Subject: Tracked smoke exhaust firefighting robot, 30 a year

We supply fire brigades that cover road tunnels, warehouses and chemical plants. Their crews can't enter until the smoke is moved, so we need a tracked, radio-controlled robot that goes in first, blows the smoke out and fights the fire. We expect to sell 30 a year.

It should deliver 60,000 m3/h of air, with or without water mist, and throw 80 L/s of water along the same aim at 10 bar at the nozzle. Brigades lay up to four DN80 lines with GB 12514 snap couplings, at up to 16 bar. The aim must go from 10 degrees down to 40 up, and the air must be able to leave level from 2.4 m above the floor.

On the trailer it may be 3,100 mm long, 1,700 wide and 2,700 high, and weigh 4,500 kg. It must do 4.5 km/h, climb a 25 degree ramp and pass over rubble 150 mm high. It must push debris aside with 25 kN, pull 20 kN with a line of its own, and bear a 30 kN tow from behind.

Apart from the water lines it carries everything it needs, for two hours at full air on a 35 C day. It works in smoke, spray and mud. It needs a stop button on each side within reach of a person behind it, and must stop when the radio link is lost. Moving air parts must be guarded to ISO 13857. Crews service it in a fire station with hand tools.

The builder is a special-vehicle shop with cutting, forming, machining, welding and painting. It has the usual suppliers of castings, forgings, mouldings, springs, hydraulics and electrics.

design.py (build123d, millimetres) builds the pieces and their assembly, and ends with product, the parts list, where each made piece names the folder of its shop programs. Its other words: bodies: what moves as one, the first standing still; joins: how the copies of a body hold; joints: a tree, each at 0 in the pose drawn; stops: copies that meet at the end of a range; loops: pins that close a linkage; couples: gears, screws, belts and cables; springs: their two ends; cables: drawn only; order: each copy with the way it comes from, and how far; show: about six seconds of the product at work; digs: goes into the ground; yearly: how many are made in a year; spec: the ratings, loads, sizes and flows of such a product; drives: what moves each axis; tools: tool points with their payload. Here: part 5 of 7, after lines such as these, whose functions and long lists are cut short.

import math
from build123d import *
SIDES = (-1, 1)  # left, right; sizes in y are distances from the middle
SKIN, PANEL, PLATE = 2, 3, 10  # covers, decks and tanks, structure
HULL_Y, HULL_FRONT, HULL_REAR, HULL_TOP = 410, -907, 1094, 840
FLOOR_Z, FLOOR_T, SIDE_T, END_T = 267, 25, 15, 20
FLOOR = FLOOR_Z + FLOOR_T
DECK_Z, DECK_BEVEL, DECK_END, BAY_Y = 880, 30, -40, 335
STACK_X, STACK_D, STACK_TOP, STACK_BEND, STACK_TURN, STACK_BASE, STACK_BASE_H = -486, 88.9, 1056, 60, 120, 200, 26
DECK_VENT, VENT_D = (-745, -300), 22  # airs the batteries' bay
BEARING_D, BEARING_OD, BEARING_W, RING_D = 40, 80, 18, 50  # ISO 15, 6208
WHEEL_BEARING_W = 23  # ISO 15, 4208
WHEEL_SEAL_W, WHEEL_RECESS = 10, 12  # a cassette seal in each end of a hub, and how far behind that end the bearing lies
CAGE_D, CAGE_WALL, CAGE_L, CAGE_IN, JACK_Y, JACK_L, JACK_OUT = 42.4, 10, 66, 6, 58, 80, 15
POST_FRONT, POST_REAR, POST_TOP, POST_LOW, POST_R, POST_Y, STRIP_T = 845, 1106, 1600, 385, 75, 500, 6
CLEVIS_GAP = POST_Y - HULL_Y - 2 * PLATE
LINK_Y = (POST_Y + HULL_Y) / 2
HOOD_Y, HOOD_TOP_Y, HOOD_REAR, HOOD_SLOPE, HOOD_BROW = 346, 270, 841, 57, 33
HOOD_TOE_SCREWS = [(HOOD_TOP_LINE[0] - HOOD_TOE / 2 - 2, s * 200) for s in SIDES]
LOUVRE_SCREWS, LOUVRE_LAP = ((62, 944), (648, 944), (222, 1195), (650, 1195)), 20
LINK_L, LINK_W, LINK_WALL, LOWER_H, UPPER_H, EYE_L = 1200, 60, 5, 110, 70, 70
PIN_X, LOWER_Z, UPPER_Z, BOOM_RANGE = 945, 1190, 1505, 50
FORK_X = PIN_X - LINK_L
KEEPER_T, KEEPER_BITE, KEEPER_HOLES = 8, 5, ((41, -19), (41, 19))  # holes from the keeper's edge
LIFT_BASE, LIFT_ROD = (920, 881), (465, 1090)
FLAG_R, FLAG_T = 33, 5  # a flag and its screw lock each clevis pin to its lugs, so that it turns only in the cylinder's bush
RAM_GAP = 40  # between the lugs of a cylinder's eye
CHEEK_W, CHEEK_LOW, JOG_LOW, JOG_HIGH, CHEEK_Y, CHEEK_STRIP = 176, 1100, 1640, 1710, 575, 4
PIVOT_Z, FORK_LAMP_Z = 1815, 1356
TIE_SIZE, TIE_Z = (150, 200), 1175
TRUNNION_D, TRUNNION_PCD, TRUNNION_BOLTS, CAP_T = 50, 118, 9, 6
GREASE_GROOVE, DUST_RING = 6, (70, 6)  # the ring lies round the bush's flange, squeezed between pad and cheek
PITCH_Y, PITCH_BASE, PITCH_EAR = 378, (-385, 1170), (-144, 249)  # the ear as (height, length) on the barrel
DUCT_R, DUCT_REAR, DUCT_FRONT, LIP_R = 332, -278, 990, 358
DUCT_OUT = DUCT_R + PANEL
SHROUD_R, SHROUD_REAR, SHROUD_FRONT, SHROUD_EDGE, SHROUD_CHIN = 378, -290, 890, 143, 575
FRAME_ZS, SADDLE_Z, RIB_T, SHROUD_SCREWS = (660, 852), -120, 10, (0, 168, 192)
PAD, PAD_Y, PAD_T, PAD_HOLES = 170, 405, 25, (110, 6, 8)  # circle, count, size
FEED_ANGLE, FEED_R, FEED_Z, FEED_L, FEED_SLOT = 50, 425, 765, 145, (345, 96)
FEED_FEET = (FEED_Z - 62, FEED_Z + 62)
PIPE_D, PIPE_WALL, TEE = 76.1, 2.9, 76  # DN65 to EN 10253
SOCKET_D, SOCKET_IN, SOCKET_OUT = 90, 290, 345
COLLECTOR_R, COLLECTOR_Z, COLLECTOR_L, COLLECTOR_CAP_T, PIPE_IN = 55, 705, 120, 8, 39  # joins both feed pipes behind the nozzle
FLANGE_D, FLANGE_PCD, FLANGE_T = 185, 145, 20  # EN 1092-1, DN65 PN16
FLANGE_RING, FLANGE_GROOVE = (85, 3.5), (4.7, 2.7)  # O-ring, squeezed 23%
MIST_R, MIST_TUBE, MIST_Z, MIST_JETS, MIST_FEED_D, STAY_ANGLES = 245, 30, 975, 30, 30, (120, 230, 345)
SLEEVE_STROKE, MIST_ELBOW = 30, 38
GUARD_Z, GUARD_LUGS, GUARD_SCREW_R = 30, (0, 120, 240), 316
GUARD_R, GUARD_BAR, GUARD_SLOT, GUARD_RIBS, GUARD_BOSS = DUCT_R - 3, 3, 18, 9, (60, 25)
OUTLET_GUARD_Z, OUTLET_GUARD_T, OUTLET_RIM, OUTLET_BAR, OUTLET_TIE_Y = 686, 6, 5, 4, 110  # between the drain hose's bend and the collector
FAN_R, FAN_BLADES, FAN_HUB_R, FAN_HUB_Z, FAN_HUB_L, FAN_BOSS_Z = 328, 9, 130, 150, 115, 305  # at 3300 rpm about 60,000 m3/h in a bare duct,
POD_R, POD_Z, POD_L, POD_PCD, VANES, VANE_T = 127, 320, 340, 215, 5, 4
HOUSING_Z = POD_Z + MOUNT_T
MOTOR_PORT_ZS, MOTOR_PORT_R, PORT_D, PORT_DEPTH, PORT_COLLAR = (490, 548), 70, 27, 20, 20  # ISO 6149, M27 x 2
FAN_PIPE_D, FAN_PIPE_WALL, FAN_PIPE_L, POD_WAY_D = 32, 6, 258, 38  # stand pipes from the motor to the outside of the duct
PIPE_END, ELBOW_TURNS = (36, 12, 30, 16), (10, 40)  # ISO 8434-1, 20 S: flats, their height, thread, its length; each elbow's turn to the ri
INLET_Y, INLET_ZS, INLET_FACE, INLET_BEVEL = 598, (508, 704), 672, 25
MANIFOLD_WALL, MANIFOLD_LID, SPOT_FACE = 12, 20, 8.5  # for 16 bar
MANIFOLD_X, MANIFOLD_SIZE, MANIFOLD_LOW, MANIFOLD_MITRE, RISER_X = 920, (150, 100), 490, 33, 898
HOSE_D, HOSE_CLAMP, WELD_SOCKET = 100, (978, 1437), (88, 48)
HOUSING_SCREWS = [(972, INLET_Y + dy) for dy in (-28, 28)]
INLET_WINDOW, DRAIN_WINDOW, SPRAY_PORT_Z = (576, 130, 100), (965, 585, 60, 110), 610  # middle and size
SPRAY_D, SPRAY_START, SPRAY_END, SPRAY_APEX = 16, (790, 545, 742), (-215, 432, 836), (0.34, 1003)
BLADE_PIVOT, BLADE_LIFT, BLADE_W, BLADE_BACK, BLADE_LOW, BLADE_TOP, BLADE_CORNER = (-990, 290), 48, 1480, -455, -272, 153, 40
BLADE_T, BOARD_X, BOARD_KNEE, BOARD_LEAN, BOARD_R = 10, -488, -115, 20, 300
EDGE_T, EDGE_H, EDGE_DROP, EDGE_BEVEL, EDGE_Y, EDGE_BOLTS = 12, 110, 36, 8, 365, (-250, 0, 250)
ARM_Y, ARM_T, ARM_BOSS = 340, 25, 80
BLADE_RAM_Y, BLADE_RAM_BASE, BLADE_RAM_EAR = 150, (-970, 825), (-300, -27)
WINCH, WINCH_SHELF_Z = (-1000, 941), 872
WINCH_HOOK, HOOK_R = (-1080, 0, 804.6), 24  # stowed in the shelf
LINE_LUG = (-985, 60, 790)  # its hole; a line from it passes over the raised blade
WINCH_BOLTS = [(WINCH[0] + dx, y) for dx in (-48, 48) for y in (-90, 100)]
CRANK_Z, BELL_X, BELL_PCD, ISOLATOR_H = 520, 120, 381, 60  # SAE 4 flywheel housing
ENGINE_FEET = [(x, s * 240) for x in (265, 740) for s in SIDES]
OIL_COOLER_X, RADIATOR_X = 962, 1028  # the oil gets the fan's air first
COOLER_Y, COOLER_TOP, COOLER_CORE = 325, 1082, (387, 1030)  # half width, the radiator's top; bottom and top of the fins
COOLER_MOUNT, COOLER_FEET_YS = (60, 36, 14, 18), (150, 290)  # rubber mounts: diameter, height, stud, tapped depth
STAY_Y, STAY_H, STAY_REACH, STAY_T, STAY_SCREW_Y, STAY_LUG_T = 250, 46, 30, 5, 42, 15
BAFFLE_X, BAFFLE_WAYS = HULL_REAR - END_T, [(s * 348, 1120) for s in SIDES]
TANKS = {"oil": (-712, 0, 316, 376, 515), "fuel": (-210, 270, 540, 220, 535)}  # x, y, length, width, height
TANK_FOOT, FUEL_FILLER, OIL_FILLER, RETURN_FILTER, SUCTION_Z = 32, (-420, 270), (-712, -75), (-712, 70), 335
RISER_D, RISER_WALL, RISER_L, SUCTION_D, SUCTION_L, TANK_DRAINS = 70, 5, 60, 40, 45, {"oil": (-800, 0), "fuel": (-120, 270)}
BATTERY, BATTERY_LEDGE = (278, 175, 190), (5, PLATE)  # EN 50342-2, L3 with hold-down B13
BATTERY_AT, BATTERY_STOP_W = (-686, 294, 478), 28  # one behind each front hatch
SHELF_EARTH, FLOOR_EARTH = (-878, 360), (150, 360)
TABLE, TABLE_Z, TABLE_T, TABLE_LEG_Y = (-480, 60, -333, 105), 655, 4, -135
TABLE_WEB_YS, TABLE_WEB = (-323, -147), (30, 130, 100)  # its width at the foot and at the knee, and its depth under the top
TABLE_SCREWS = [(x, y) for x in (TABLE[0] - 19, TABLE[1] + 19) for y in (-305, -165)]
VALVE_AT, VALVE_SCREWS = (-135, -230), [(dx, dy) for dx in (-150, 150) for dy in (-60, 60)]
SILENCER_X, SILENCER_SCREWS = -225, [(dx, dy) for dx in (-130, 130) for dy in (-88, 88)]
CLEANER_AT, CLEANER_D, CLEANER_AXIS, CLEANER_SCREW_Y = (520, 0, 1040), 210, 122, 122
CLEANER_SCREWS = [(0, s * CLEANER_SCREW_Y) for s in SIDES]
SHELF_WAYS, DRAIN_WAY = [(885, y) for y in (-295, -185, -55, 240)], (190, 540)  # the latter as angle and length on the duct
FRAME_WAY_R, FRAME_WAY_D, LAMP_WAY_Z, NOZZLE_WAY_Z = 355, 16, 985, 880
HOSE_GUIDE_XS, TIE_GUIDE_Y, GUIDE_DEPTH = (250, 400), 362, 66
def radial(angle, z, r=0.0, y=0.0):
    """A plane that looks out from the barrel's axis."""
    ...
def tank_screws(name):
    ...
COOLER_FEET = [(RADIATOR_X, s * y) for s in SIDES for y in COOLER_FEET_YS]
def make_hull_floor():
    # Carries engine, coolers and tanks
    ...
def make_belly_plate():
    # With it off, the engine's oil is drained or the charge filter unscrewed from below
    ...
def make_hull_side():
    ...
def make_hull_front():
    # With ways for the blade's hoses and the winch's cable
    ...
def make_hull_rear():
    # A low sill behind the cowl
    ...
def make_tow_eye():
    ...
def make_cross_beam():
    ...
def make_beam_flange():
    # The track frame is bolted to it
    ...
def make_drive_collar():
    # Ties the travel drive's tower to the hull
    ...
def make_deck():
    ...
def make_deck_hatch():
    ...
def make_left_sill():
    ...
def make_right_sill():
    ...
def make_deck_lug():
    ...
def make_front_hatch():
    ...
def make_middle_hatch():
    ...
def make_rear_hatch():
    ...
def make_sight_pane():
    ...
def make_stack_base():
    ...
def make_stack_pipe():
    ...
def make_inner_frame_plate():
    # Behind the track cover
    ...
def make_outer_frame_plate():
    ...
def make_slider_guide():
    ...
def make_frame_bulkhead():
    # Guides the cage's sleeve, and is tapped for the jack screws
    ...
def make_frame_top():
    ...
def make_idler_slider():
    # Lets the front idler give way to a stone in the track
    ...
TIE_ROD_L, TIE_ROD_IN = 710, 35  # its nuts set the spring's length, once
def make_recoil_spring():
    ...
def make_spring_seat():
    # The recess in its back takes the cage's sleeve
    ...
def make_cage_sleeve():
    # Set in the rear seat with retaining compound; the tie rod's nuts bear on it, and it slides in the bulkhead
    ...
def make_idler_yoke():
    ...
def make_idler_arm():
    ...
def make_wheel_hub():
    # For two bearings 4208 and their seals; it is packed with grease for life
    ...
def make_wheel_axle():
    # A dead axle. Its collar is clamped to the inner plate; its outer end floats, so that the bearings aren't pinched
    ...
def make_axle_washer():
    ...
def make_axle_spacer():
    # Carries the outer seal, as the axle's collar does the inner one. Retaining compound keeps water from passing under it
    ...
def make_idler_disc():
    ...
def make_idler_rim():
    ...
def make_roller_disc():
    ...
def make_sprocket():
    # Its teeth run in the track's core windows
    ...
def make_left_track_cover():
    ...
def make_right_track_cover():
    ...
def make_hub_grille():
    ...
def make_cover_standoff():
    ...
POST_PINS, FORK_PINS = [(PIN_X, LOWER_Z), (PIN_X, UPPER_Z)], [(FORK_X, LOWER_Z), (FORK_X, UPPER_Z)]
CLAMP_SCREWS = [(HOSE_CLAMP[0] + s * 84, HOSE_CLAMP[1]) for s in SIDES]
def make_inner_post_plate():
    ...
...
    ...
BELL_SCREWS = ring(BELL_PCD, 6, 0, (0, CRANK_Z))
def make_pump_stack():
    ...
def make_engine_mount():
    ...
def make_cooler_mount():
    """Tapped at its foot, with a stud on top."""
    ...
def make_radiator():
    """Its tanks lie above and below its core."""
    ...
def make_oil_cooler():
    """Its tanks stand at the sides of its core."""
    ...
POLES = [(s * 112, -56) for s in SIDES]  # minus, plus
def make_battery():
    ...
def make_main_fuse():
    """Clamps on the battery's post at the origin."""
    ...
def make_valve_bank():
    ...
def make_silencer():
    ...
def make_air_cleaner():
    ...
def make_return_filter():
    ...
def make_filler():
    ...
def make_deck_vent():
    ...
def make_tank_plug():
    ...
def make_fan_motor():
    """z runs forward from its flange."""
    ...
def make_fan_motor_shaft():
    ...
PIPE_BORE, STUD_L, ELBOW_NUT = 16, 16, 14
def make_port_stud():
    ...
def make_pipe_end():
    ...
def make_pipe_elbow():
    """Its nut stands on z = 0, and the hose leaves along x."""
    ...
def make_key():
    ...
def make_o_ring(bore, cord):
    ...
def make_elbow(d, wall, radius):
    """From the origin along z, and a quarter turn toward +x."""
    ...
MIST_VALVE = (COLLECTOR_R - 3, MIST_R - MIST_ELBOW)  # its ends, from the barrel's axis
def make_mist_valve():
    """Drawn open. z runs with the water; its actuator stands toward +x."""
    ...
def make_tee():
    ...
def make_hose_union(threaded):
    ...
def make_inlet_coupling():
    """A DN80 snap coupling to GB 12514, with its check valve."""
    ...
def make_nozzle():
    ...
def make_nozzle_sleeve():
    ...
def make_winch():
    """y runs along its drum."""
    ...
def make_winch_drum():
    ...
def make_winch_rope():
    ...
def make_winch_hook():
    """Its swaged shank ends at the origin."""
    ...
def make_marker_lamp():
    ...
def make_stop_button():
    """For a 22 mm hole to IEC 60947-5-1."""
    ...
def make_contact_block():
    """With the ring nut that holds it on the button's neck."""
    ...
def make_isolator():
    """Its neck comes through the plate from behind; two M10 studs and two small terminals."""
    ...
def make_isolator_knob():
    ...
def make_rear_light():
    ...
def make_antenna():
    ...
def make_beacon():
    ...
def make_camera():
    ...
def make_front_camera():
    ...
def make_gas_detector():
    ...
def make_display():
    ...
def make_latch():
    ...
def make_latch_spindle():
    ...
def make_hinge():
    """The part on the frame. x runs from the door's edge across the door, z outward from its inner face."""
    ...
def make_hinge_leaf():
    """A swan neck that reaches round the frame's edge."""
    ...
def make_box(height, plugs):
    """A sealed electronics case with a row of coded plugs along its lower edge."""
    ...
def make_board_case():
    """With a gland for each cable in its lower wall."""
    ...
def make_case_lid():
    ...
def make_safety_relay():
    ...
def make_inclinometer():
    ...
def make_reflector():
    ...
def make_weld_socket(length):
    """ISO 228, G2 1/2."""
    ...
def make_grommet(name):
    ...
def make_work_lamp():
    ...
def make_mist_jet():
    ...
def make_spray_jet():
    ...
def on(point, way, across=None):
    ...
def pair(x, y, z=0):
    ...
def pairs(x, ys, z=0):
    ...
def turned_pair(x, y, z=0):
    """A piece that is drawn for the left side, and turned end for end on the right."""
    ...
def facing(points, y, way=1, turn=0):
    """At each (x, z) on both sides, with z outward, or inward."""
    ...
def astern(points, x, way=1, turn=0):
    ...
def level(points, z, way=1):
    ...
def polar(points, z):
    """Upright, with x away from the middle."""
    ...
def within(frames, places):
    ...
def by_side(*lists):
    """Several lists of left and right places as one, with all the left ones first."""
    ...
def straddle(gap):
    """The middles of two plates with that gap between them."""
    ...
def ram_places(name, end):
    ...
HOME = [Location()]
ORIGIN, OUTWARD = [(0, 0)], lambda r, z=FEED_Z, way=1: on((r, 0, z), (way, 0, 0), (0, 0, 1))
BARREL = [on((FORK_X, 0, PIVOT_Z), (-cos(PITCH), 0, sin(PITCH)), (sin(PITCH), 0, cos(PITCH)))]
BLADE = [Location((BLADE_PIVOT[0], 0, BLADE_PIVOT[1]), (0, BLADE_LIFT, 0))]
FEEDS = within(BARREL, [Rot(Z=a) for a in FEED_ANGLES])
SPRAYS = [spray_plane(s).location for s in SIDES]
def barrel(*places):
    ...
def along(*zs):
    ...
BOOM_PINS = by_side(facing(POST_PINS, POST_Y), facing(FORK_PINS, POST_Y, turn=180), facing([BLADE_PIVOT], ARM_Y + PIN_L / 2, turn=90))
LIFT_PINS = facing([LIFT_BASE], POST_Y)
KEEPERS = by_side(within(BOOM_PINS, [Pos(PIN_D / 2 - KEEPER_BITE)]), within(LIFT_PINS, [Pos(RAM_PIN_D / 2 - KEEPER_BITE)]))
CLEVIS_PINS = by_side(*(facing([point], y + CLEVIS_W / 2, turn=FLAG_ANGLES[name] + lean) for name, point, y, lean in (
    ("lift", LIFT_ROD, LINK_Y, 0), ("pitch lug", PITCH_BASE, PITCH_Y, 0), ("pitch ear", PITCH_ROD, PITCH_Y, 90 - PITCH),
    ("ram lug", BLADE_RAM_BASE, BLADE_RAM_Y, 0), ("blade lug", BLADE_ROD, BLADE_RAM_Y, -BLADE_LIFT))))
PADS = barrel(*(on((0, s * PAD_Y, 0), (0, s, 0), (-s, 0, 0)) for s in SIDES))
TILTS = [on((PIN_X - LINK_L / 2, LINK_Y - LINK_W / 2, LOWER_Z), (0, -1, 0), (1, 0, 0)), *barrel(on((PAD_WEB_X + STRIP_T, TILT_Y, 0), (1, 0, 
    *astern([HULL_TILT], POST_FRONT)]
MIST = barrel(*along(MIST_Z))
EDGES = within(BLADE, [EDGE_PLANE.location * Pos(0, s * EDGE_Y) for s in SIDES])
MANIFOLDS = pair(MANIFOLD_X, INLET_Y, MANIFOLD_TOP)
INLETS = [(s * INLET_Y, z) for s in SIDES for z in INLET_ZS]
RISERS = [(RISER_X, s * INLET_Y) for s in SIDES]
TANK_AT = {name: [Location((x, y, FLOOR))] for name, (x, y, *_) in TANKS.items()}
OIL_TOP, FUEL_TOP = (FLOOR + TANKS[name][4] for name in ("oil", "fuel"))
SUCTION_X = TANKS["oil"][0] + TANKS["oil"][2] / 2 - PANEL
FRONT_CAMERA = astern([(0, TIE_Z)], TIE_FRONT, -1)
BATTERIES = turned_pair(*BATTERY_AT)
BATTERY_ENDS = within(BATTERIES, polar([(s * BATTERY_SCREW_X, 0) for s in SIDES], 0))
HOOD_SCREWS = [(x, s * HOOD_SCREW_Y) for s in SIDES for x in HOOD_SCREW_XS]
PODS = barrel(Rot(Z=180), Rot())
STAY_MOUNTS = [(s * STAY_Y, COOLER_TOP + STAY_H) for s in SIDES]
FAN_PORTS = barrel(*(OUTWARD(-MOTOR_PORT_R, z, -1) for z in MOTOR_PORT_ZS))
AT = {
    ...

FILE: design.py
    "Hood screw": level(HOOD_SCREWS, DECK_Z + SKIN),
    "Hood nut": level(HOOD_LAP_SCREWS, HOOD_ROOF_Z - SKIN, -1),
    "Hood top screw": level(HOOD_LAP_SCREWS, HOOD_ROOF_Z + SKIN) + level(HOOD_TOE_SCREWS, DECK_Z + SKIN),
    "Louvre screen": pair(0, HOOD_Y - SKIN / 2),
    "Louvre frame": pair(0, HOOD_Y - SKIN / 2),
    "Louvre nut": facing(LOUVRE_SCREWS, HOOD_Y - SKIN, -1),
    "Louvre panel": pair(0, HOOD_Y + SKIN / 2),
    "Louvre screw": facing(LOUVRE_SCREWS, HOOD_Y + SKIN),
    "Lower link": turned_pair(PIN_X - LINK_L / 2, -LINK_Y, LOWER_Z)[::-1],
    "Upper link": pair(PIN_X - LINK_L / 2, LINK_Y, UPPER_Z),
    "Lower eye": by_side(facing(POST_PINS[:1], LINK_Y, turn=180), facing(FORK_PINS[:1], LINK_Y)),
    "Upper eye": by_side(facing(POST_PINS[1:], LINK_Y, turn=180), facing(FORK_PINS[1:], LINK_Y)),
    "Hose guide": [Pos(x, LINK_Y - LINK_W / 2, LOWER_Z) for x in HOSE_GUIDE_XS] + [on((FORK_X + TIE_SIZE[0] / 2, TIE_GUIDE_Y, TIE_Z), (0, 1, 0), (0, 0, -1))],
    "Lift lug": pairs(LIFT_ROD[0], [LINK_Y + y for y in straddle(RAM_GAP)], LIFT_ROD[1]),
    "Lug foot": pair(LIFT_ROD[0], LINK_Y, LIFT_ROD[1]),
    "Pin flag": CLEVIS_PINS,
    "Flag screw": within(CLEVIS_PINS, level([(FLAG_R, 0)], FLAG_T)),
    "Link bush": within(BOOM_PINS, [p for way in SIDES for p in level(ORIGIN, (way * LINK_W - PIN_L) / 2, way)]),
    "Boom pin": BOOM_PINS,
    "Lift pin": LIFT_PINS,
    "Grease nipple": within(by_side(BOOM_PINS, LIFT_PINS), along(PIN_HEAD)),
    "Pin keeper": KEEPERS,
    "Keeper screw": within(KEEPERS, level(KEEPER_HOLES, KEEPER_T)),
    "Clevis pin": CLEVIS_PINS,
    "Clevis nipple": within(CLEVIS_PINS, along(FLAG_T)),
    "Circlip": within(CLEVIS_PINS, along(-CLEVIS_W - 0.55 - CLIP_T)),
    **{f"{name} {part}": ram_places(name, end) for name in RAMS for end, part in enumerate(("cylinder", "rod"))},
    "Fork tie": [Pos(FORK_X, 0, TIE_Z)],
    "Inner cheek": pair(FORK_X, HULL_Y + PLATE / 2, PIVOT_Z),
    "Left outer cheek": [Pos(FORK_X, 0, PIVOT_Z)],
    "Right outer cheek": [Pos(FORK_X, 0, PIVOT_Z)],
    "Cheek hood": pair(FORK_X, (CHEEK_Y + HULL_Y) / 2, PIVOT_Z),
    "Cheek front": turned_pair(FORK_X - (CHEEK_W - CHEEK_STRIP) / 2, 0),
    "Pitch lug": pairs(PITCH_BASE[0], [PITCH_Y + y for y in straddle(RAM_GAP)], PITCH_BASE[1]),
    "Trunnion": facing([(FORK_X, PIVOT_Z)], CHEEK_Y),
    "Trunnion cap": facing([(FORK_X, PIVOT_Z)], CHEEK_Y),
    "Cap screw": within(facing([(FORK_X, PIVOT_Z)], CHEEK_Y), level(ORIGIN + TRUNNION_SCREWS, CAP_T)),
    "Front camera": FRONT_CAMERA,
    "Camera screw": within(FRONT_CAMERA, level(ROOF_FEET, 4)),
    "Inclinometer": TILTS,
    "Inclinometer screw": within(TILTS, level(TILT_SCREWS, 22)),
    "Duct": BARREL,
    "Duct grommet": barrel(radial(-90, NOZZLE_WAY_Z, DUCT_R + PANEL / 2 - 0.15).location),
    "Duct lip": barrel(*along(DUCT_REAR - PLATE)),
    "Duct frame": barrel(*along(*FRAME_ZS)),
    "Shroud saddle": barrel(*along(SADDLE_Z)),
    "Trunnion pad": PADS,
    "Trunnion bush": PADS,
    "Trunnion nipple": within(PADS, [on((0, PAD / 2, -PAD_T / 2), (0, 1, 0), (1, 0, 0))]),
    "Dust ring": within(PADS, along((HULL_Y - PAD_Y) / 2)),
    "Pad saddle": barrel(*within([Rot(Z=180), Rot()], along(*straddle(PAD - 36)))),
    "Pad web": barrel(Rot(X=180), Rot(Z=180), Rot(), Rot(Y=180)),
    "Pitch bracket": barrel(*along(BRACKET_FACE)),
    "Pitch stringer": barrel(*(Rot(Z=s * EAR_ANGLE) for s in SIDES)),
    "Pitch ear": barrel(*pairs(PITCH_EAR[0], [PITCH_Y + y for y in straddle(RAM_GAP)], PITCH_EAR[1])),
    "Guard lug": barrel(*(Location((0, 0, GUARD_Z), a) for a in GUARD_LUGS)),
    "Fan guard": barrel(*along(GUARD_Z)),
    "Guard boss": barrel(*along(GUARD_Z - PANEL)),
    "Guard rib": barrel(*(Location((0, 0, GUARD_Z - PANEL), 360 * k / GUARD_RIBS) for k in range(GUARD_RIBS))),
    "Guard screw": barrel(*level(GUARD_SCREWS, GUARD_Z - PANEL, -1)),
    "Outlet guard": barrel(*along(OUTLET_GUARD_Z)),
    "Fan pod": barrel(*along(POD_Z)),
    "Guide vane": barrel(*(Location((0, 0, POD_Z), 360 * k / VANES) for k in range(VANES))),
    "Pod ring": barrel(*along(HOUSING_Z)),
    "Fan mount": barrel(*along(POD_Z)),
    "Mount screw": barrel(*level(POD_SCREWS, POD_Z, -1)),
    "Housing screw": barrel(*level(MOTOR_SCREWS, POD_Z, -1), *polar(MOTOR_SCREWS, MOTOR_Z + 15)),
    "Bearing housing": barrel(*along(HOUSING_Z)),
    "Fan bearing inner": barrel(*along(*FAN_BEARING_ZS)),
    "Fan bearing outer": barrel(*along(*FAN_BEARING_ZS)),
    "Shaft seal": barrel(*along(POD_Z + 2)),
    "Fan shaft": BARREL,
    "Shaft sleeve": barrel(*along(FAN_BOSS_Z, FAN_BEARING_ZS[0] + BEARING_W)),
    "Fan motor": barrel(*along(MOTOR_Z)),
    "Fan motor shaft": barrel(*along(MOTOR_Z)),
    "Port stud": FAN_PORTS,
    "Fan pipe": within(FAN_PORTS, along(PORT_COLLAR)),
    "Pipe end": within(FAN_PORTS, along(PORT_COLLAR + FAN_PIPE_L)),
    "Pipe elbow": [port * Location((0, 0, PORT_COLLAR + FAN_PIPE_L + PIPE_END[1] + PIPE_END[3] - ELBOW_NUT), 180 - turn) for port, turn in zip(FAN_PORTS, ELBOW_TURNS)],
    "Pipe grommet": within(FAN_PORTS, along(DUCT_R + PANEL / 2 - 0.3 - MOTOR_PORT_R)),
    "Drain grommet": barrel(radial(*DRAIN_WAY, DUCT_R + PANEL / 2 - 0.15).location),
    "Fan key": barrel(radial(0, KEY_Z, BEARING_D / 2 - KEY_DEPTH).location),
    "Impeller hub": BARREL,
    "Hub washer": barrel(*along(WEB_Z - 6)),
    "Hub screw": barrel(*level(ORIGIN, WEB_Z - 6, -1)),
    "Shroud": BARREL,
    "Nose": barrel(NOSE_PLACE),
    "Shroud screw": barrel(*(radial(a, z, SHROUD_R + SKIN).location for a, z in SHROUD_FIXINGS)),
    "Lamp pod": PODS,
    "Pod screw": within(PODS, [place.offset(0.03).location for place in POD_SCREW_PLACES]),
    "Lamp screw": within(PODS, [on((0, POD_LAMP_Y + POD_LAMP[0] / 2 + 15.8, POD_SET_Z), (0, 1, 0))]),
    "Work lamp": barrel(*pair(0, POD_LAMP_Y, POD_ROWS[-1][0] - POD_LAMP[1])),
    "Water socket": within(FEEDS, [OUTWARD(SOCKET_IN)]),
    "Feed bridge": within(FEEDS, [OUTWARD(DUCT_OUT)]),
    "Water spigot": within(FEEDS, [OUTWARD(FEED_R - TEE)]),
    "Spigot ring": within(FEEDS, [OUTWARD(FEED_R - TEE + O_RING_Z)]),
    "Feed tee": within(FEEDS, [Pos(FEED_R, 0, FEED_Z)]),
    "Feed tube": within(FEEDS, [Pos(FEED_R, 0, FEED_Z - TEE - FEED_L), Pos(FEED_R, 0, FEED_Z + TEE)]),
    "Feed cap": within(FEEDS, [Pos(FEED_R, 0, FEED_Z + TEE + FEED_L)]),
    "Feed union": within(FEEDS, [on((FEED_R, 0, FEED_Z - TEE - FEED_L), (0, 0, -1), (0, 1, 0))]),
    "Feed foot": within(FEEDS, [OUTWARD(SOCKET_OUT, z) for z in FEED_FEET]),
    "Feed screw": within(FEEDS, [OUTWARD(DUCT_R - 0.1, z, -1) for z in FEED_FEET]),
    "Monitor pipe": within(FEEDS, [OUTWARD(PIPE_IN)]),
    "Collector": BARREL,
    "Collector cap": barrel(*along(COLLECTOR_Z)),
    "Monitor flange": barrel(*along(FLANGE_Z)),
    "Monitor stay": barrel(*(Location((0, 0, FLANGE_Z), a) for a in STAY_ANGLES)),
    "Flange ring": barrel(*along(FLANGE_Z + FLANGE_T - FLANGE_GROOVE[1] + FLANGE_RING[1] / 2)),
    "Nozzle": barrel(*along(FLANGE_Z + FLANGE_T)),
    "Nozzle sleeve": barrel(*along(FLANGE_Z + FLANGE_T)),
    "Nozzle screw": barrel(*polar(FLANGE_SCREWS, FLANGE_Z + FLANGE_T + 18)),
    "Mist valve": barrel(OUTWARD(-MIST_VALVE[0], way=-1)),
    "Mist elbow": barrel(OUTWARD(-MIST_VALVE[1], way=-1)),
    "Mist feed": barrel(Pos(-MIST_R, 0, FEED_Z + MIST_ELBOW)),
    "Mist ring": MIST,
    "Mist jet": within(MIST, level(MIST_HOLES, MIST_TUBE / 2)),
    "Manifold": MANIFOLDS,

    "Manifold top": MANIFOLDS,
    "Manifold bottom": within(pair(MANIFOLD_X, INLET_Y, MANIFOLD_LOW), [Rot(Y=MANIFOLD_MITRE)]),
    "Manifold stay": by_side(*(turned_pair(MANIFOLD_X, -POST_Y, z)[::-1] for z in (590, 770))),
    "Drain plug": within(pair(MANIFOLD_X, INLET_Y, MANIFOLD_LOW), within([Rot(Y=MANIFOLD_MITRE)], level([(DRAIN_X, 0)], -MANIFOLD_WALL, -1))),
    "Spray union": astern([(s * INLET_Y, SPRAY_PORT_Z) for s in SIDES], MANIFOLD_X - MANIFOLD_SIZE[0] / 2, -1, 90),
    "Weld socket": astern(INLETS, SOCKET_X),
    "Half socket": level(RISERS, MANIFOLD_TOP),
    "Inlet coupling": astern(INLETS, SOCKET_X + WELD_SOCKET[1]),
    "Riser union": level(RISERS, MANIFOLD_TOP + MANIFOLD_LID + SKIN),
    **{f"{side} inlet {part}": HOME for side in ("Left", "Right") for part in ("face", "back", "front")},
    "Inlet screw": level([(x, s * y) for s in SIDES for x, y in HOUSING_SCREWS], MANIFOLD_TOP + MANIFOLD_LID + SKIN),
    "Spray tube": SPRAYS,
    "Spray guard": within(SPRAYS, [on(SPRAY_WAY * SPRAY_GUARD_AT, SPRAY_WAY)]),
    "Spray collar": within(SPRAYS, [on(SPRAY_WAY * (SPRAY_GUARD_AT + SPRAY_GUARD_L - SPRAY_COLLAR_L - 2), SPRAY_WAY)]),
    "Spray jet": within(SPRAYS, [on((*SPRAY_LINE[3], 0), (0, -1, 0)), SPRAY_JET.offset(SPRAY_D / 2).location]),
    "Spray bracket": turned_pair(SPRAY_FOOT[0], -HULL_Y)[::-1],
    "Bracket screw": facing([SPRAY_FOOT], HULL_Y + PANEL),
    "Hose clamp": turned_pair(HOSE_CLAMP[0], -POST_Y, HOSE_CLAMP[1])[::-1],
    "Clamp screw": facing(CLAMP_SCREWS, POST_Y + PANEL),
    "Pivot lug": pairs(BLADE_PIVOT[0], [ARM_Y + y for y in straddle(CLEVIS_GAP)], BLADE_PIVOT[1]),
    "Ram lug": pairs(BLADE_RAM_BASE[0], [BLADE_RAM_Y + y for y in straddle(RAM_GAP)], BLADE_RAM_BASE[1]),
    "Blade back": within(BLADE, [Pos(BLADE_BACK)]),
    "Left mouldboard": BLADE,
    "Right mouldboard": BLADE,
    "Blade top": BLADE,
    "Blade sole": BLADE,
    "Blade end": within(BLADE, pair(0, BLADE_IN + BLADE_T / 2)),
    "Blade corner": within(BLADE, [on((0, s * (BLADE_IN - BLADE_CORNER / 2), BLADE_TOP - BLADE_T - BLADE_CORNER / 2), (0, s, 1), (1, 0, 0)) for s in SIDES]),
    "Wear edge": EDGES,
    "Edge screw": within(EDGES, level([(EDGE_BOLT_UP, y) for y in EDGE_BOLTS], EDGE_T)),
    "Blade arm": within(BLADE, pair(0, ARM_Y)),
    "Arm boss": facing([BLADE_PIVOT], ARM_Y - LINK_W / 2),
    "Blade lug": within(BLADE, pairs(BLADE_RAM_EAR[0], [BLADE_RAM_Y + y for y in straddle(RAM_GAP)], BLADE_RAM_EAR[1])),
    "Line lug": [Pos(*LINE_LUG)],
    "Winch shelf": along(WINCH_SHELF_Z),
    "Winch": [Pos(WINCH[0], 0, WINCH[1])],
    "Winch drum": [on((WINCH[0], 0, WINCH[1]), (0, 1, 0))],
    "Winch rope": [on((WINCH[0], 0, WINCH[1]), (0, 1, 0))],
    "Winch hook": [Pos(*WINCH_HOOK)],
    "Winch screw": level(WINCH_BOLTS, WINCH_SHELF_Z - PLATE, -1),
    "Engine": HOME,
    "Engine mount": level(ENGINE_FEET, FLOOR),
    "Floor screw": level(ENGINE_FEET + COOLER_FEET, FLOOR_Z, -1),
    "Engine screw": level(ENGINE_FEET, FLOOR + ISOLATOR_H + 15),
    "Pump stack": HOME,
    "Pump screw": astern(BELL_SCREWS, BELL_X - 15, -1),
    "Air cleaner": [Pos(*CLEANER_AT)],
    "Cleaner screw": within([Pos(*CLEANER_AT)], level(CLEANER_SCREWS, 4)),
    "Radiator": HOME,
    "Oil cooler": HOME,
    "Fan cowling": HOME,
    "Cowling screw": facing(sum(COWLING_SCREWS.values(), []), COOLER_Y + SKIN),
    "Cooler mount": level(COOLER_FEET, FLOOR) + astern(STAY_MOUNTS, STAY_FACE),
    "Cooler stay": pair(RADIATOR_X, STAY_Y, COOLER_TOP),
    "Stay screw": within(pair(RADIATOR_X, STAY_Y, COOLER_TOP), level(STAY_SCREWS, STAY_T)),
    "Mount bolt": astern(STAY_MOUNTS, STAY_FACE - STAY_T, -1),
    "Stay lug": pair(STAY_FACE + COOLER_MOUNT[1], STAY_Y, COOLER_TOP + STAY_H),
    "Bay baffle": [Pos(BAFFLE_X)],
    "Baffle grommet": astern(BAFFLE_WAYS, BAFFLE_X + SKIN / 2),
    **{f"{name.title()} tank {part}": within(TANK_AT[name], along(z)) for name in TANKS for part, z in (("floor", 0), ("lid", TANKS[name][4]))},
    "Oil tank wall": within(TANK_AT["oil"], [Location((0, 0, 5), 180)]),
    "Suction wall": within(TANK_AT["oil"], along(5)),
    "Fuel tank wall": within(TANK_AT["fuel"], [Location((0, 0, 5), a) for a in (0, 180)]),
    "Tank screw": level(tank_screws("oil") + tank_screws("fuel"), FLOOR + 5),
    "Suction spigot": astern([(0, SUCTION_Z)], SUCTION_X),
    "Tank plug": level(TANK_DRAINS.values(), FLOOR, -1),
    "Filler riser": level([FUEL_FILLER], FUEL_TOP),
    "Filler": level([OIL_FILLER], OIL_TOP) + level([FUEL_FILLER], FUEL_TOP + RISER_L),
    "Filler grommet": level([FUEL_FILLER], DECK_Z - PANEL / 2),
    "Tank grommet": level([FUEL_PICKUP], FUEL_TOP - STRIP_T / 2),
    "Return filter": level([RETURN_FILTER], OIL_TOP),
    "Filter screw": level(FILTER_SCREWS, OIL_TOP + 8),
    "Battery shelf": [Location((0, 0, BATTERY_AT[2] - PLATE / 2), (turn, 0, 0)) for turn in (180, 0)],
    "Battery stop": BATTERY_ENDS,
    "Battery": BATTERIES,
    "Battery clamp": within(BATTERY_ENDS, along(BATTERY_LEDGE[1])),
    "Battery screw": within(BATTERY_ENDS, along(BATTERY_LEDGE[1] + KEEPER_T)),
    "Main fuse": [BATTERIES[0] * Pos(*POLES[1], BATTERY[2] - 18)],
    "Earth screw": level([SHELF_EARTH], BATTERY_AT[2]) + level([FLOOR_EARTH], FLOOR),
    "Valve table": along(FLOOR),
    "Table web": [Pos((TABLE[0] + TABLE[1]) / 2, y, FLOOR) for y in TABLE_WEB_YS],
    "Table screw": level(TABLE_SCREWS, FLOOR + TABLE_T),
    "Valve bank": level([VALVE_AT], TABLE_Z),
    "Valve screw": within(level([VALVE_AT], TABLE_Z), level(VALVE_SCREWS, 12)),
    "Silencer": [Pos(SILENCER_X, 0, TABLE_Z)],
    "Silencer screw": within([Pos(SILENCER_X, 0, TABLE_Z)], level(SILENCER_SCREWS, 4)),
}

# Screws and studs are set with medium thread-locker, pipe threads with sealant.
SCREWS = {
    "Deck screw": "ISO7380 M8x16", "Deck hatch screw": "ISO4762 M6x12", "Hatch screw": "ISO4762 M8x16", "Frame screw": "ISO4762 M16x35",
    "Tie rod": f"ROD M20x{TIE_ROD_L}", "Jack screw": f"ISO4017 M20x{JACK_L}", "Axle screw": "ISO4017 M16x35", "Belly screw": "ISO4017 M10x25", "Stay screw": "ISO4762 M8x16",
    "Mount bolt": "ISO4017 M12x20",
    "Drive screw": "ISO4762 M16x100", "Sprocket screw": "ISO4762 M12x45", "Cover stud": "ROD M12x55", "Latch screw": "ISO7380 M4x8", "Tongue screw": "ISO7380 M5x10",
    "Display screw": "ISO7380 M4x8", "Backplate screw": "ISO7380 M6x10", "Box screw": "ISO4762 M5x16", "Board screw": "ISO4762 M3x8",
    "Lid screw": "ISO4762 M4x16", "Relay screw": "ISO7380 M4x10", "Roof screw": "ISO4762 M5x12",
    "Marker screw": "ISO7380 M4x10", "Switch screw": "ISO7380 M4x10", "Hood screw": "ISO7380 M6x10", "Hood top screw": "ISO7380 M6x10", "Louvre screw": "ISO7380 M4x6",
    "Keeper screw": "ISO4762 M8x16", "Flag screw": "ISO4762 M8x12", "Cap screw": "ISO4762 M10x16",
    "Camera screw": "ISO4762 M5x12", "Inclinometer screw": "ISO4762 M5x30", "Guard screw": "ISO4762 M8x12", "Mount screw": "ISO4762 M10x25",
    "Housing screw": "ISO4762 M10x30",
    "Hub screw": "ISO4017 M12x30", "Shroud screw": "ISO7380 M5x12", "Pod screw": "ISO7380 M5x12", "Lamp screw": "ISO4026 M5x16", "Feed screw": "ISO4762 M10x30",
    "Nozzle screw": "ISO4017 M16x40",
    "Inlet screw": "ISO7380 M8x12", "Bracket screw": "ISO7380 M6x12", "Clamp screw": "ISO4762 M8x12", "Edge screw": "ISO4017 M10x25", "Winch screw": "ISO4762 M10x25",
    "Floor screw": "ISO4017 M12x40", "Engine screw": "ISO4017 M12x30", "Pump screw": "ISO4762 M10x35", "Cleaner screw": "ISO4017 M8x16", "Tank screw": "ISO4762 M10x20",
    "Filter screw": "ISO4762 M6x16", "Battery screw": "ISO4762 M8x16", "Earth screw": "ISO4762 M8x10", "Table screw": "ISO4762 M10x20", "Valve screw": "ISO4762 M8x25",
    "Silencer screw": "ISO4762 M8x16", "Cowling screw": "ISO7380 M6x12",
}


def placed(name, piece):
    return [place * piece for place in AT[name]]


def screws(name):
    return placed(name, make_screw(SCREWS[name]))


if __name__ == "__main__":
    assembly = Compound(children=[
        *placed("Hull floor", make_hull_floor()),  # Hull floor
        *placed("Belly plate", make_belly_plate()),  # Belly plate
        *screws("Belly screw"),  # Belly screw
        *placed("Hull side", make_hull_side()),  # Hull side
        *placed("Hull front", make_hull_front()),  # Hull front
        *placed("Hull rear", make_hull_rear()),  # Hull rear
        *placed("Tow eye", make_tow_eye()),  # Tow eye
        *placed("Cross beam", make_cross_beam()),  # Cross beam
        *placed("Beam flange", make_beam_flange()),  # Beam flange
        *placed("Drive collar", make_drive_collar()),  # Drive collar
        *placed("Left sill", make_left_sill()),  # Left sill
        *placed("Right sill", make_right_sill()),  # Right sill
        *placed("Deck lug", make_deck_lug()),  # Deck lug
        *placed("Sill nut", make_clinch_nut(6)),  # Sill nut
        *placed("Weld nut", make_nut(8, 14, 6.5)),  # Weld nut
        *placed("Deck", make_deck()),  # Deck
        *screws("Deck screw"),  # Deck screw
        *placed("Deck nut", make_clinch_nut(6)),  # Deck nut
        *placed("Deck vent", make_deck_vent()),  # Deck vent
        *placed("Vent nut", make_nut(VENT_D, 27, 6)),  # Vent nut
        *placed("Deck hatch", make_deck_hatch()),  # Deck hatch
        *screws("Deck hatch screw"),  # Deck hatch screw
        *placed("Stack base", make_stack_base()),  # Stack base
        *placed("Stack pipe", make_stack_pipe()),  # Stack pipe
        *placed("Stack elbow", make_elbow(STACK_D, 3.2, STACK_BEND)),  # Stack elbow
        *placed("Front hatch", make_front_hatch()),  # Front hatch
        *placed("Middle hatch", make_middle_hatch()),  # Middle hatch
        *placed("Rear hatch", make_rear_hatch()),  # Rear hatch
        *placed("Sight pane", make_sight_pane()),  # Sight pane
        *screws("Hatch screw"),  # Hatch screw
        *placed("Inner frame plate", make_inner_frame_plate()),  # Inner frame plate
        *placed("Outer frame plate", make_outer_frame_plate()),  # Outer frame plate
        *placed("Slider guide", make_slider_guide()),  # Slider guide
        *placed("Frame bulkhead", make_frame_bulkhead()),  # Frame bulkhead
        *placed("Frame top", make_frame_top()),  # Frame top
        *screws("Frame screw"),  # Frame screw
        *placed("Idler slider", make_idler_slider()),  # Idler slider
        *placed("Idler yoke", make_idler_yoke()),  # Idler yoke
        *placed("Idler arm", make_idler_arm()),  # Idler arm
        *placed("Recoil spring", make_recoil_spring()),  # Recoil spring
        *placed("Spring seat", make_spring_seat()),  # Spring seat
        *screws("Tie rod"),  # Tie rod
        *placed("Tie rod nut", make_nut(20, 30, 18)),  # Tie rod nut
        *placed("Cage sleeve", make_cage_sleeve()),  # Cage sleeve
        *screws("Jack screw"),  # Jack screw
        *placed("Jack nut", make_nut(20, 30, 18)),  # Jack nut
        *placed("Wheel hub", make_wheel_hub()),  # Wheel hub
        *placed("Wheel axle", make_wheel_axle()),  # Wheel axle
        *placed("Axle spacer", make_axle_spacer()),  # Axle spacer
        *placed("Wheel bearing inner", make_bearing_inner(WHEEL_BEARING_W)),  # Wheel bearing inner
        *placed("Wheel bearing outer", make_bearing_outer(WHEEL_BEARING_W)),  # Wheel bearing outer
        *placed("Wheel seal", collar(RING_D, BEARING_OD, 0, WHEEL_SEAL_W)),  # Wheel seal
        *placed("Axle washer", make_axle_washer()),  # Axle washer
        *screws("Axle screw"),  # Axle screw
        *placed("Idler disc", make_idler_disc()),  # Idler disc
        *placed("Idler rim", make_idler_rim()),  # Idler rim
        *placed("Roller disc", make_roller_disc()),  # Roller disc
        *placed("Travel drive case", make_drive_case()),  # Travel drive case
        *placed("Travel drive hub", make_drive_hub()),  # Travel drive hub
        *screws("Drive screw"),  # Drive screw
        *placed("Sprocket", make_sprocket()),  # Sprocket
        *screws("Sprocket screw"),  # Sprocket screw
        *placed("Track", make_track()),  # Track
        *placed("Left track cover", make_left_track_cover()),  # Left track cover
        *placed("Right track cover", make_right_track_cover()),  # Right track cover
        *placed("Hub grille", make_hub_grille()),  # Hub grille
        *placed("Cover standoff", make_cover_standoff()),  # Cover standoff
        *screws("Cover stud"),  # Cover stud
        *placed("Cover nut", make_lock_nut(12, 18, 10.8, 14.4)),  # Cover nut
        *placed("Inner post plate", make_inner_post_plate()),  # Inner post plate
        *placed("Outer post plate", make_outer_post_plate()),  # Outer post plate
        *placed("Left post back", make_left_post_back()),  # Left post back
        *placed("Right post back", make_right_post_back()),  # Right post back
        *placed("Post front", make_post_front()),  # Post front
        *placed("Post filler", make_post_filler()),  # Post filler
        *placed("Cabinet shelf", make_cabinet_shelf()),  # Cabinet shelf
        *placed("Hose grommet", make_grommet("Hose grommet")),  # Hose grommet
        *placed("Shelf grommet", make_grommet("Shelf grommet")),  # Shelf grommet
        *placed("Plate grommet", make_grommet("Plate grommet")),  # Plate grommet
        *placed("Front grommet", make_grommet("Front grommet")),  # Front grommet
        *placed("Cabinet frame", make_cabinet_frame()),  # Cabinet frame
        *placed("Cabinet skin", make_cabinet_skin()),  # Cabinet skin
        *placed("Console", make_console()),  # Console
        *placed("Console flap", make_console_flap()),  # Console flap
        *placed("Cowl", make_cowl()),  # Cowl
        *placed("Cowl cheek", make_cowl_cheek()),  # Cowl cheek
        *placed("Cowl foot", make_cowl_foot()),  # Cowl foot
        *placed("Rear door", make_rear_door()),  # Rear door
        *placed("Door grille", make_door_grille()),  # Door grille
        *placed("Door hinge", make_hinge()),  # Door hinge
        *placed("Hinge leaf", make_hinge_leaf()),  # Hinge leaf
        *placed("Door stop", make_door_stop()),  # Door stop
        *placed("Latch", make_latch()),  # Latch
        *placed("Latch spindle", make_latch_spindle()),  # Latch spindle
        *screws("Latch screw"),  # Latch screw
        *placed("Latch tongue", make_latch_tongue()),  # Latch tongue
        *screws("Tongue screw"),  # Tongue screw
        *placed("Display", make_display()),  # Display
        *screws("Display screw"),  # Display screw
        *placed("Rear light", make_rear_light()),  # Rear light
        *placed("Rear light nut", make_nut(12, 18, 6)),  # Rear light nut
        *placed("Backplate", make_backplate()),  # Backplate
        *screws("Backplate screw"),  # Backplate screw
        *placed("Controller", make_box(48, 3)),  # Controller
        *placed("Radio", make_box(60, 6)),  # Radio
        *screws("Box screw"),  # Box screw
        *placed("Box nut", make_lock_nut(5, 8, 4.7, 6.2)),  # Box nut
        *placed("Board case", make_board_case()),  # Board case
        *placed("Case lid", make_case_lid()),  # Case lid
        *screws("Lid screw"),  # Lid screw
        *placed("Safety relay", make_safety_relay()),  # Safety relay
        *screws("Relay screw"),  # Relay screw
        *placed("Relay board", make_relay_board()),  # Relay board
        *screws("Board screw"),  # Board screw
        *placed("Antenna", make_antenna()),  # Antenna
        *placed("Antenna nut", make_nut(16, 24, 8)),  # Antenna nut
        *placed("Beacon", make_beacon()),  # Beacon
        *placed("Rear camera", make_camera()),  # Rear camera
        *placed("Gas detector", make_gas_detector()),  # Gas detector
        *screws("Roof screw"),  # Roof screw
        *placed("Left switch plate", make_left_switch_plate()),  # Left switch plate
        *placed("Right switch plate", make_right_switch_plate()),  # Right switch plate
        *screws("Switch screw"),  # Switch screw
        *placed("Stop button", make_stop_button()),  # Stop button
        *placed("Contact block", make_contact_block()),  # Contact block
        *placed("Isolator", make_isolator()),  # Isolator
        *placed("Isolator nut", make_nut(22, 28, 6)),  # Isolator nut
        *placed("Isolator knob", make_isolator_knob()),  # Isolator knob
        *placed("Marker lamp", make_marker_lamp()),  # Marker lamp
        *screws("Marker screw"),  # Marker screw
        *placed("Reflector", make_reflector()),  # Reflector
        *placed("Hood top", make_hood_top()),  # Hood top
        *placed("Hood bevel", make_hood_bevel()),  # Hood bevel
        *placed("Left hood side", make_left_hood_side()),  # Left hood side
        *placed("Right hood side", make_right_hood_side()),  # Right hood side
        *screws("Hood screw"),  # Hood screw
        *placed("Hood nut", make_clinch_nut(6)),  # Hood nut
        *screws("Hood top screw"),  # Hood top screw
        *placed("Louvre screen", make_louvre_screen()),  # Louvre screen
        *placed("Louvre frame", make_louvre_frame()),  # Louvre frame
        *placed("Louvre nut", make_clinch_nut(4)),  # Louvre nut
        *placed("Louvre panel", make_louvre_panel()),  # Louvre panel
        *screws("Louvre screw"),  # Louvre screw
        *placed("Lower link", make_lower_link()),  # Lower link
        *placed("Upper link", make_upper_link()),  # Upper link
        *placed("Lower eye", make_lower_eye()),  # Lower eye
        *placed("Upper eye", make_upper_eye()),  # Upper eye
        *placed("Hose guide", make_hose_guide()),  # Hose guide
        *placed("Lift lug", make_lift_lug()),  # Lift lug
        *placed("Lug foot", make_lug_foot()),  # Lug foot
        *placed("Pin flag", make_pin_flag()),  # Pin flag
        *screws("Flag screw"),  # Flag screw
        *placed("Link bush", make_link_bush()),  # Link bush
        *placed("Boom pin", make_boom_pin()),  # Boom pin
        *placed("Lift pin", make_lift_pin()),  # Lift pin
        *placed("Grease nipple", make_small_jet(8, 6, 9, 10)),  # Grease nipple
        *placed("Pin keeper", make_pin_keeper()),  # Pin keeper
        *screws("Keeper screw"),  # Keeper screw
        *placed("Clevis pin", make_clevis_pin()),  # Clevis pin
        *placed("Clevis nipple", make_small_jet(8, 6, 9, 10)),  # Clevis nipple
        *placed("Circlip", make_circlip()),  # Circlip
        *placed("Lift cylinder", make_ram_barrel("Lift")),  # Lift cylinder
        *placed("Lift rod", make_ram_rod("Lift")),  # Lift rod
        *placed("Pitch cylinder", make_ram_barrel("Pitch")),  # Pitch cylinder
        *placed("Pitch rod", make_ram_rod("Pitch")),  # Pitch rod
        *placed("Blade cylinder", make_ram_barrel("Blade")),  # Blade cylinder
        *placed("Blade rod", make_ram_rod("Blade")),  # Blade rod
        *placed("Fork tie", make_fork_tie()),  # Fork tie
        *placed("Inner cheek", make_inner_cheek()),  # Inner cheek
        *placed("Left outer cheek", make_left_outer_cheek()),  # Left outer cheek
        *placed("Right outer cheek", make_right_outer_cheek()),  # Right outer cheek
        *placed("Cheek hood", make_cheek_hood()),  # Cheek hood
        *placed("Cheek front", make_cheek_front()),  # Cheek front
        *placed("Pitch lug", make_pitch_lug()),  # Pitch lug
        *placed("Trunnion", make_trunnion()),  # Trunnion
        *placed("Trunnion cap", make_trunnion_cap()),  # Trunnion cap
        *screws("Cap screw"),  # Cap screw
        *placed("Front camera", make_front_camera()),  # Front camera
        *screws("Camera screw"),  # Camera screw
        *placed("Inclinometer", make_inclinometer()),  # Inclinometer
        *screws("Inclinometer screw"),  # Inclinometer screw
        *placed("Duct", make_duct()),  # Duct
        *placed("Duct grommet", make_grommet("Duct grommet")),  # Duct grommet
        *placed("Duct lip", make_duct_lip()),  # Duct lip
        *placed("Duct frame", make_duct_frame()),  # Duct frame
        *placed("Shroud saddle", make_shroud_saddle()),  # Shroud saddle
        *placed("Trunnion pad", make_trunnion_pad()),  # Trunnion pad
        *placed("Trunnion bush", make_trunnion_bush()),  # Trunnion bush
        *placed("Trunnion nipple", make_small_jet(8, 6, 9, 10)),  # Trunnion nipple
        *placed("Dust ring", make_o_ring(*DUST_RING)),  # Dust ring
        *placed("Pad saddle", make_pad_saddle()),  # Pad saddle
        *placed("Pad web", make_pad_web()),  # Pad web
        *placed("Pitch bracket", make_pitch_bracket()),  # Pitch bracket
        *placed("Pitch stringer", make_pitch_stringer()),  # Pitch stringer
        *placed("Pitch ear", make_pitch_ear()),  # Pitch ear
        *placed("Guard lug", make_guard_lug()),  # Guard lug
        *placed("Fan guard", make_fan_guard()),  # Fan guard
        *placed("Guard boss", make_guard_boss()),  # Guard boss
        *placed("Guard rib", make_guard_rib()),  # Guard rib
        *placed("Outlet guard", make_outlet_guard()),  # Outlet guard
        *screws("Guard screw"),  # Guard screw
        *placed("Fan pod", make_fan_pod()),  # Fan pod
        *placed("Guide vane", make_guide_vane()),  # Guide vane
        *placed("Pod ring", make_pod_ring()),  # Pod ring
        *placed("Fan mount", make_fan_mount()),  # Fan mount
        *screws("Mount screw"),  # Mount screw
        *screws("Housing screw"),  # Housing screw
        *placed("Bearing housing", make_bearing_housing()),  # Bearing housing
        *placed("Fan bearing inner", make_bearing_inner(BEARING_W)),  # Fan bearing inner
        *placed("Fan bearing outer", make_bearing_outer(BEARING_W)),  # Fan bearing outer
        *placed("Shaft seal", collar(RING_D, SEAL_D, 0, 8)),  # Shaft seal
        *placed("Fan shaft", make_fan_shaft()),  # Fan shaft
        *placed("Shaft sleeve", make_shaft_sleeve()),  # Shaft sleeve
        *placed("Fan motor", make_fan_motor()),  # Fan motor
        *placed("Fan motor shaft", make_fan_motor_shaft()),  # Fan motor shaft
        *placed("Port stud", make_port_stud()),  # Port stud
        *placed("Fan pipe", make_fan_pipe()),  # Fan pipe
        *placed("Pipe end", make_pipe_end()),  # Pipe end
        *placed("Pipe elbow", make_pipe_elbow()),  # Pipe elbow
        *placed("Pipe grommet", make_grommet("Pipe grommet")),  # Pipe grommet
        *placed("Drain grommet", make_grommet("Drain grommet")),  # Drain grommet
        *placed("Fan key", make_key()),  # Fan key
        *placed("Impeller hub", make_impeller_hub()),  # Impeller hub
        *placed("Hub washer", make_hub_washer()),  # Hub washer
        *screws("Hub screw"),  # Hub screw
        *placed("Shroud", make_shroud()),  # Shroud
        *placed("Nose", make_nose()),  # Nose
        *screws("Shroud screw"),  # Shroud screw
        *placed("Lamp pod", make_lamp_pod()),  # Lamp pod
        *screws("Pod screw"),  # Pod screw
        *screws("Lamp screw"),  # Lamp screw
        *placed("Work lamp", make_work_lamp()),  # Work lamp
        *placed("Water socket", make_water_socket()),  # Water socket
        *placed("Feed bridge", make_feed_bridge()),  # Feed bridge
        *placed("Water spigot", make_water_spigot()),  # Water spigot
        *placed("Spigot ring", make_o_ring(*O_RING)),  # Spigot ring
        *placed("Feed tee", make_tee()),  # Feed tee
        *placed("Feed tube", make_feed_tube()),  # Feed tube
        *placed("Feed cap", make_feed_cap()),  # Feed cap
        *placed("Feed union", make_hose_union(False)),  # Feed union
        *placed("Feed foot", make_feed_foot()),  # Feed foot
        *screws("Feed screw"),  # Feed screw
        *placed("Monitor pipe", make_monitor_pipe()),  # Monitor pipe
        *placed("Collector", make_collector()),  # Collector
        *placed("Collector cap", make_collector_cap()),  # Collector cap
        *placed("Monitor flange", make_monitor_flange()),  # Monitor flange
        *placed("Monitor stay", make_monitor_stay()),  # Monitor stay

        *placed("Flange ring", make_o_ring(*FLANGE_RING)),  # Flange ring
        *placed("Nozzle", make_nozzle()),  # Nozzle
        *placed("Nozzle sleeve", make_nozzle_sleeve()),  # Nozzle sleeve
        *screws("Nozzle screw"),  # Nozzle screw
        *placed("Mist valve", make_mist_valve()),  # Mist valve
        *placed("Mist elbow", make_elbow(MIST_FEED_D, 2, MIST_ELBOW)),  # Mist elbow
        *placed("Mist feed", make_mist_feed()),  # Mist feed
        *placed("Mist ring", make_mist_ring()),  # Mist ring
        *placed("Mist jet", make_mist_jet()),  # Mist jet
        *placed("Manifold", make_manifold()),  # Manifold
        *placed("Manifold top", make_manifold_top()),  # Manifold top
        *placed("Manifold bottom", make_manifold_bottom()),  # Manifold bottom
        *placed("Manifold stay", make_manifold_stay()),  # Manifold stay
        *placed("Drain plug", make_drain_cock()),  # Drain plug
        *placed("Spray union", make_spray_union()),  # Spray union
        *placed("Weld socket", make_weld_socket(WELD_SOCKET[1])),  # Weld socket
        *placed("Half socket", make_weld_socket(MANIFOLD_LID)),  # Half socket
        *placed("Inlet coupling", make_inlet_coupling()),  # Inlet coupling
        *placed("Riser union", make_hose_union(True)),  # Riser union
        *placed("Left inlet face", make_left_inlet_face()),  # Left inlet face
        *placed("Left inlet back", make_left_inlet_back()),  # Left inlet back
        *placed("Left inlet front", make_left_inlet_front()),  # Left inlet front
        *placed("Right inlet face", make_right_inlet_face()),  # Right inlet face
        *placed("Right inlet back", make_right_inlet_back()),  # Right inlet back
        *placed("Right inlet front", make_right_inlet_front()),  # Right inlet front
        *screws("Inlet screw"),  # Inlet screw
        *placed("Spray tube", make_spray_tube()),  # Spray tube
        *placed("Spray guard", make_spray_guard()),  # Spray guard
        *placed("Spray collar", make_spray_collar()),  # Spray collar
        *placed("Spray jet", make_spray_jet()),  # Spray jet
        *placed("Spray bracket", make_spray_bracket()),  # Spray bracket
        *screws("Bracket screw"),  # Bracket screw
        *placed("Hose clamp", make_hose_clamp()),  # Hose clamp
        *screws("Clamp screw"),  # Clamp screw
        *placed("Pivot lug", make_pivot_lug()),  # Pivot lug
        *placed("Ram lug", make_ram_lug()),  # Ram lug
        *placed("Line lug", make_line_lug()),  # Line lug
        *placed("Blade back", make_blade_back()),  # Blade back
        *placed("Left mouldboard", make_left_mouldboard()),  # Left mouldboard
        *placed("Right mouldboard", make_right_mouldboard()),  # Right mouldboard
        *placed("Blade top", make_blade_top()),  # Blade top
        *placed("Blade sole", make_blade_sole()),  # Blade sole
        *placed("Blade end", make_blade_end()),  # Blade end
        *placed("Blade corner", make_blade_corner()),  # Blade corner
        *placed("Wear edge", make_wear_edge()),  # Wear edge
        *screws("Edge screw"),  # Edge screw
        *placed("Blade arm", make_blade_arm()),  # Blade arm
        *placed("Arm boss", make_arm_boss()),  # Arm boss
        *placed("Blade lug", make_blade_lug()),  # Blade lug
        *placed("Winch shelf", make_winch_shelf()),  # Winch shelf
        *placed("Winch", make_winch()),  # Winch
        *placed("Winch drum", make_winch_drum()),  # Winch drum
        *placed("Winch rope", make_winch_rope()),  # Winch rope
        *placed("Winch hook", make_winch_hook()),  # Winch hook
        *screws("Winch screw"),  # Winch screw
        *placed("Engine", make_engine()),  # Engine
        *placed("Engine mount", make_engine_mount()),  # Engine mount
        *screws("Floor screw"),  # Floor screw
        *screws("Engine screw"),  # Engine screw
        *placed("Pump stack", make_pump_stack()),  # Pump stack
        *screws("Pump screw"),  # Pump screw
        *placed("Air cleaner", make_air_cleaner()),  # Air cleaner
        *screws("Cleaner screw"),  # Cleaner screw
        *placed("Radiator", make_radiator()),  # Radiator
        *placed("Oil cooler", make_oil_cooler()),  # Oil cooler
        *placed("Fan cowling", make_fan_cowling()),  # Fan cowling
        *screws("Cowling screw"),  # Cowling screw
        *placed("Cooler mount", make_cooler_mount()),  # Cooler mount
        *placed("Cooler stay", make_cooler_stay()),  # Cooler stay
        *screws("Stay screw"),  # Stay screw
        *screws("Mount bolt"),  # Mount bolt
        *placed("Stay lug", make_stay_lug()),  # Stay lug
        *placed("Bay baffle", make_bay_baffle()),  # Bay baffle
        *placed("Baffle grommet", make_grommet("Baffle grommet")),  # Baffle grommet
        *placed("Oil tank floor", make_oil_tank_floor()),  # Oil tank floor
        *placed("Oil tank lid", make_oil_tank_lid()),  # Oil tank lid
        *placed("Fuel tank floor", make_fuel_tank_floor()),  # Fuel tank floor
        *placed("Fuel tank lid", make_fuel_tank_lid()),  # Fuel tank lid
        *placed("Oil tank wall", make_oil_tank_wall()),  # Oil tank wall
        *placed("Suction wall", make_suction_wall()),  # Suction wall
        *placed("Fuel tank wall", make_fuel_tank_wall()),  # Fuel tank wall
        *screws("Tank screw"),  # Tank screw
        *placed("Suction spigot", make_suction_spigot()),  # Suction spigot
        *placed("Tank plug", make_tank_plug()),  # Tank plug
        *placed("Filler riser", make_filler_riser()),  # Filler riser
        *placed("Filler", make_filler()),  # Filler
        *placed("Filler grommet", make_grommet("Filler grommet")),  # Filler grommet
        *placed("Tank grommet", make_grommet("Tank grommet")),  # Tank grommet
        *placed("Return filter", make_return_filter()),  # Return filter
        *screws("Filter screw"),  # Filter screw
        *placed("Battery shelf", make_battery_shelf()),  # Battery shelf
        *placed("Battery stop", make_battery_stop()),  # Battery stop
        *placed("Battery", make_battery()),  # Battery
        *placed("Battery clamp", make_battery_clamp()),  # Battery clamp
        *screws("Battery screw"),  # Battery screw
        *placed("Main fuse", make_main_fuse()),  # Main fuse
        *screws("Earth screw"),  # Earth screw
        *placed("Valve table", make_valve_table()),  # Valve table
        *placed("Table web", make_table_web()),  # Table web
        *screws("Table screw"),  # Table screw
        *placed("Valve bank", make_valve_bank()),  # Valve bank
        *screws("Valve screw"),  # Valve screw
        *placed("Silencer", make_silencer()),  # Silencer
        *screws("Silencer screw"),  # Silencer screw
    ])


# ---------------------------------------------------------------- product

ORANGE, GREY, BLACK, WHITE = "#f26a1b paint", "#4a4c4e paint", "#1c1c1e paint", "#e4e4e4 paint"
RED, DARK, CASTING = "#d81420 plastic", "#2a2b2d plastic", "#33363a paint"
S355, S235, DC01, INOX = "structural steel S355", "mild steel S235", "steel DC01", "stainless steel 304"
MADE = [
    (S355, ORANGE, "Hull side, Hull front, Door stop"),
    (S355, BLACK, "Hull floor, Belly plate, Hull rear, Tow eye, Cross beam, Beam flange, Drive collar, Inner frame plate, Outer frame plate, Slider guide, "
                  "Frame bulkhead, Frame top, Idler slider, Idler yoke, "
                  "Idler arm, Wheel hub, Idler disc, Roller disc"),
    (S235, BLACK, "Idler rim, Deck lug, Cover standoff, Fan guard, Guard boss, Guard rib, Valve table, Table web, Cooler stay, Stay lug, Battery shelf, Battery stop, Battery clamp, "
                  "Oil tank floor, Oil tank wall, Suction wall, Suction spigot, Oil tank lid, Fuel tank floor, Fuel tank wall, Fuel tank lid, Filler riser"),
    (S355, GREY, "Inner post plate, Outer post plate, Post front, Lower link, Upper link, Lower eye, Upper eye, Lift lug, Lug foot, Fork tie, "
                 "Inner cheek, Pitch lug, Trunnion cap, Pin keeper, Trunnion pad, "
                 "Pad saddle, Pad web, Pitch bracket, Pitch stringer, Pitch ear, Pivot lug, Ram lug, Line lug, Winch shelf, Blade back, Blade top, Blade sole, "
                 "Blade end, Blade corner, Blade arm, Arm boss, Blade lug, "
                 "Left mouldboard, Right mouldboard, Bearing housing"),
    (S235, GREY, "Front hatch, Middle hatch, Rear hatch, Left post back, Right post back, Left switch plate, Right switch plate, Post filler, "
                 "Cabinet shelf, Cabinet frame, Left outer cheek, Right outer cheek, Cheek hood, Cheek front, "
                 "Duct lip, Hose clamp, Hose guide, Stack pipe"),
    (S355, "#2c2d2f paint", "Duct, Fan pipe"),
    (S235, "#2c2d2f paint", "Outlet guard, Duct frame, Shroud saddle, Guard lug, Fan pod, Guide vane, Pod ring, Fan mount"),
    (DC01, ORANGE, "Deck, Deck hatch, Left sill, Right sill, Cabinet skin, Console, Console flap, Cowl, Cowl cheek, Cowl foot, Rear door, Hood top, Hood bevel, "
                   "Left hood side, Right hood side, Louvre frame, Louvre panel, Shroud, Nose, "
                   "Left inlet face, Right inlet face, Left inlet back, Right inlet back, Left inlet front, Right inlet front"),
    (DC01, WHITE, "Left track cover, Right track cover"),
    (DC01, GREY, "Stack base, Hub grille, Louvre screen, Bay baffle"),
    (DC01, BLACK, "Fan cowling"),
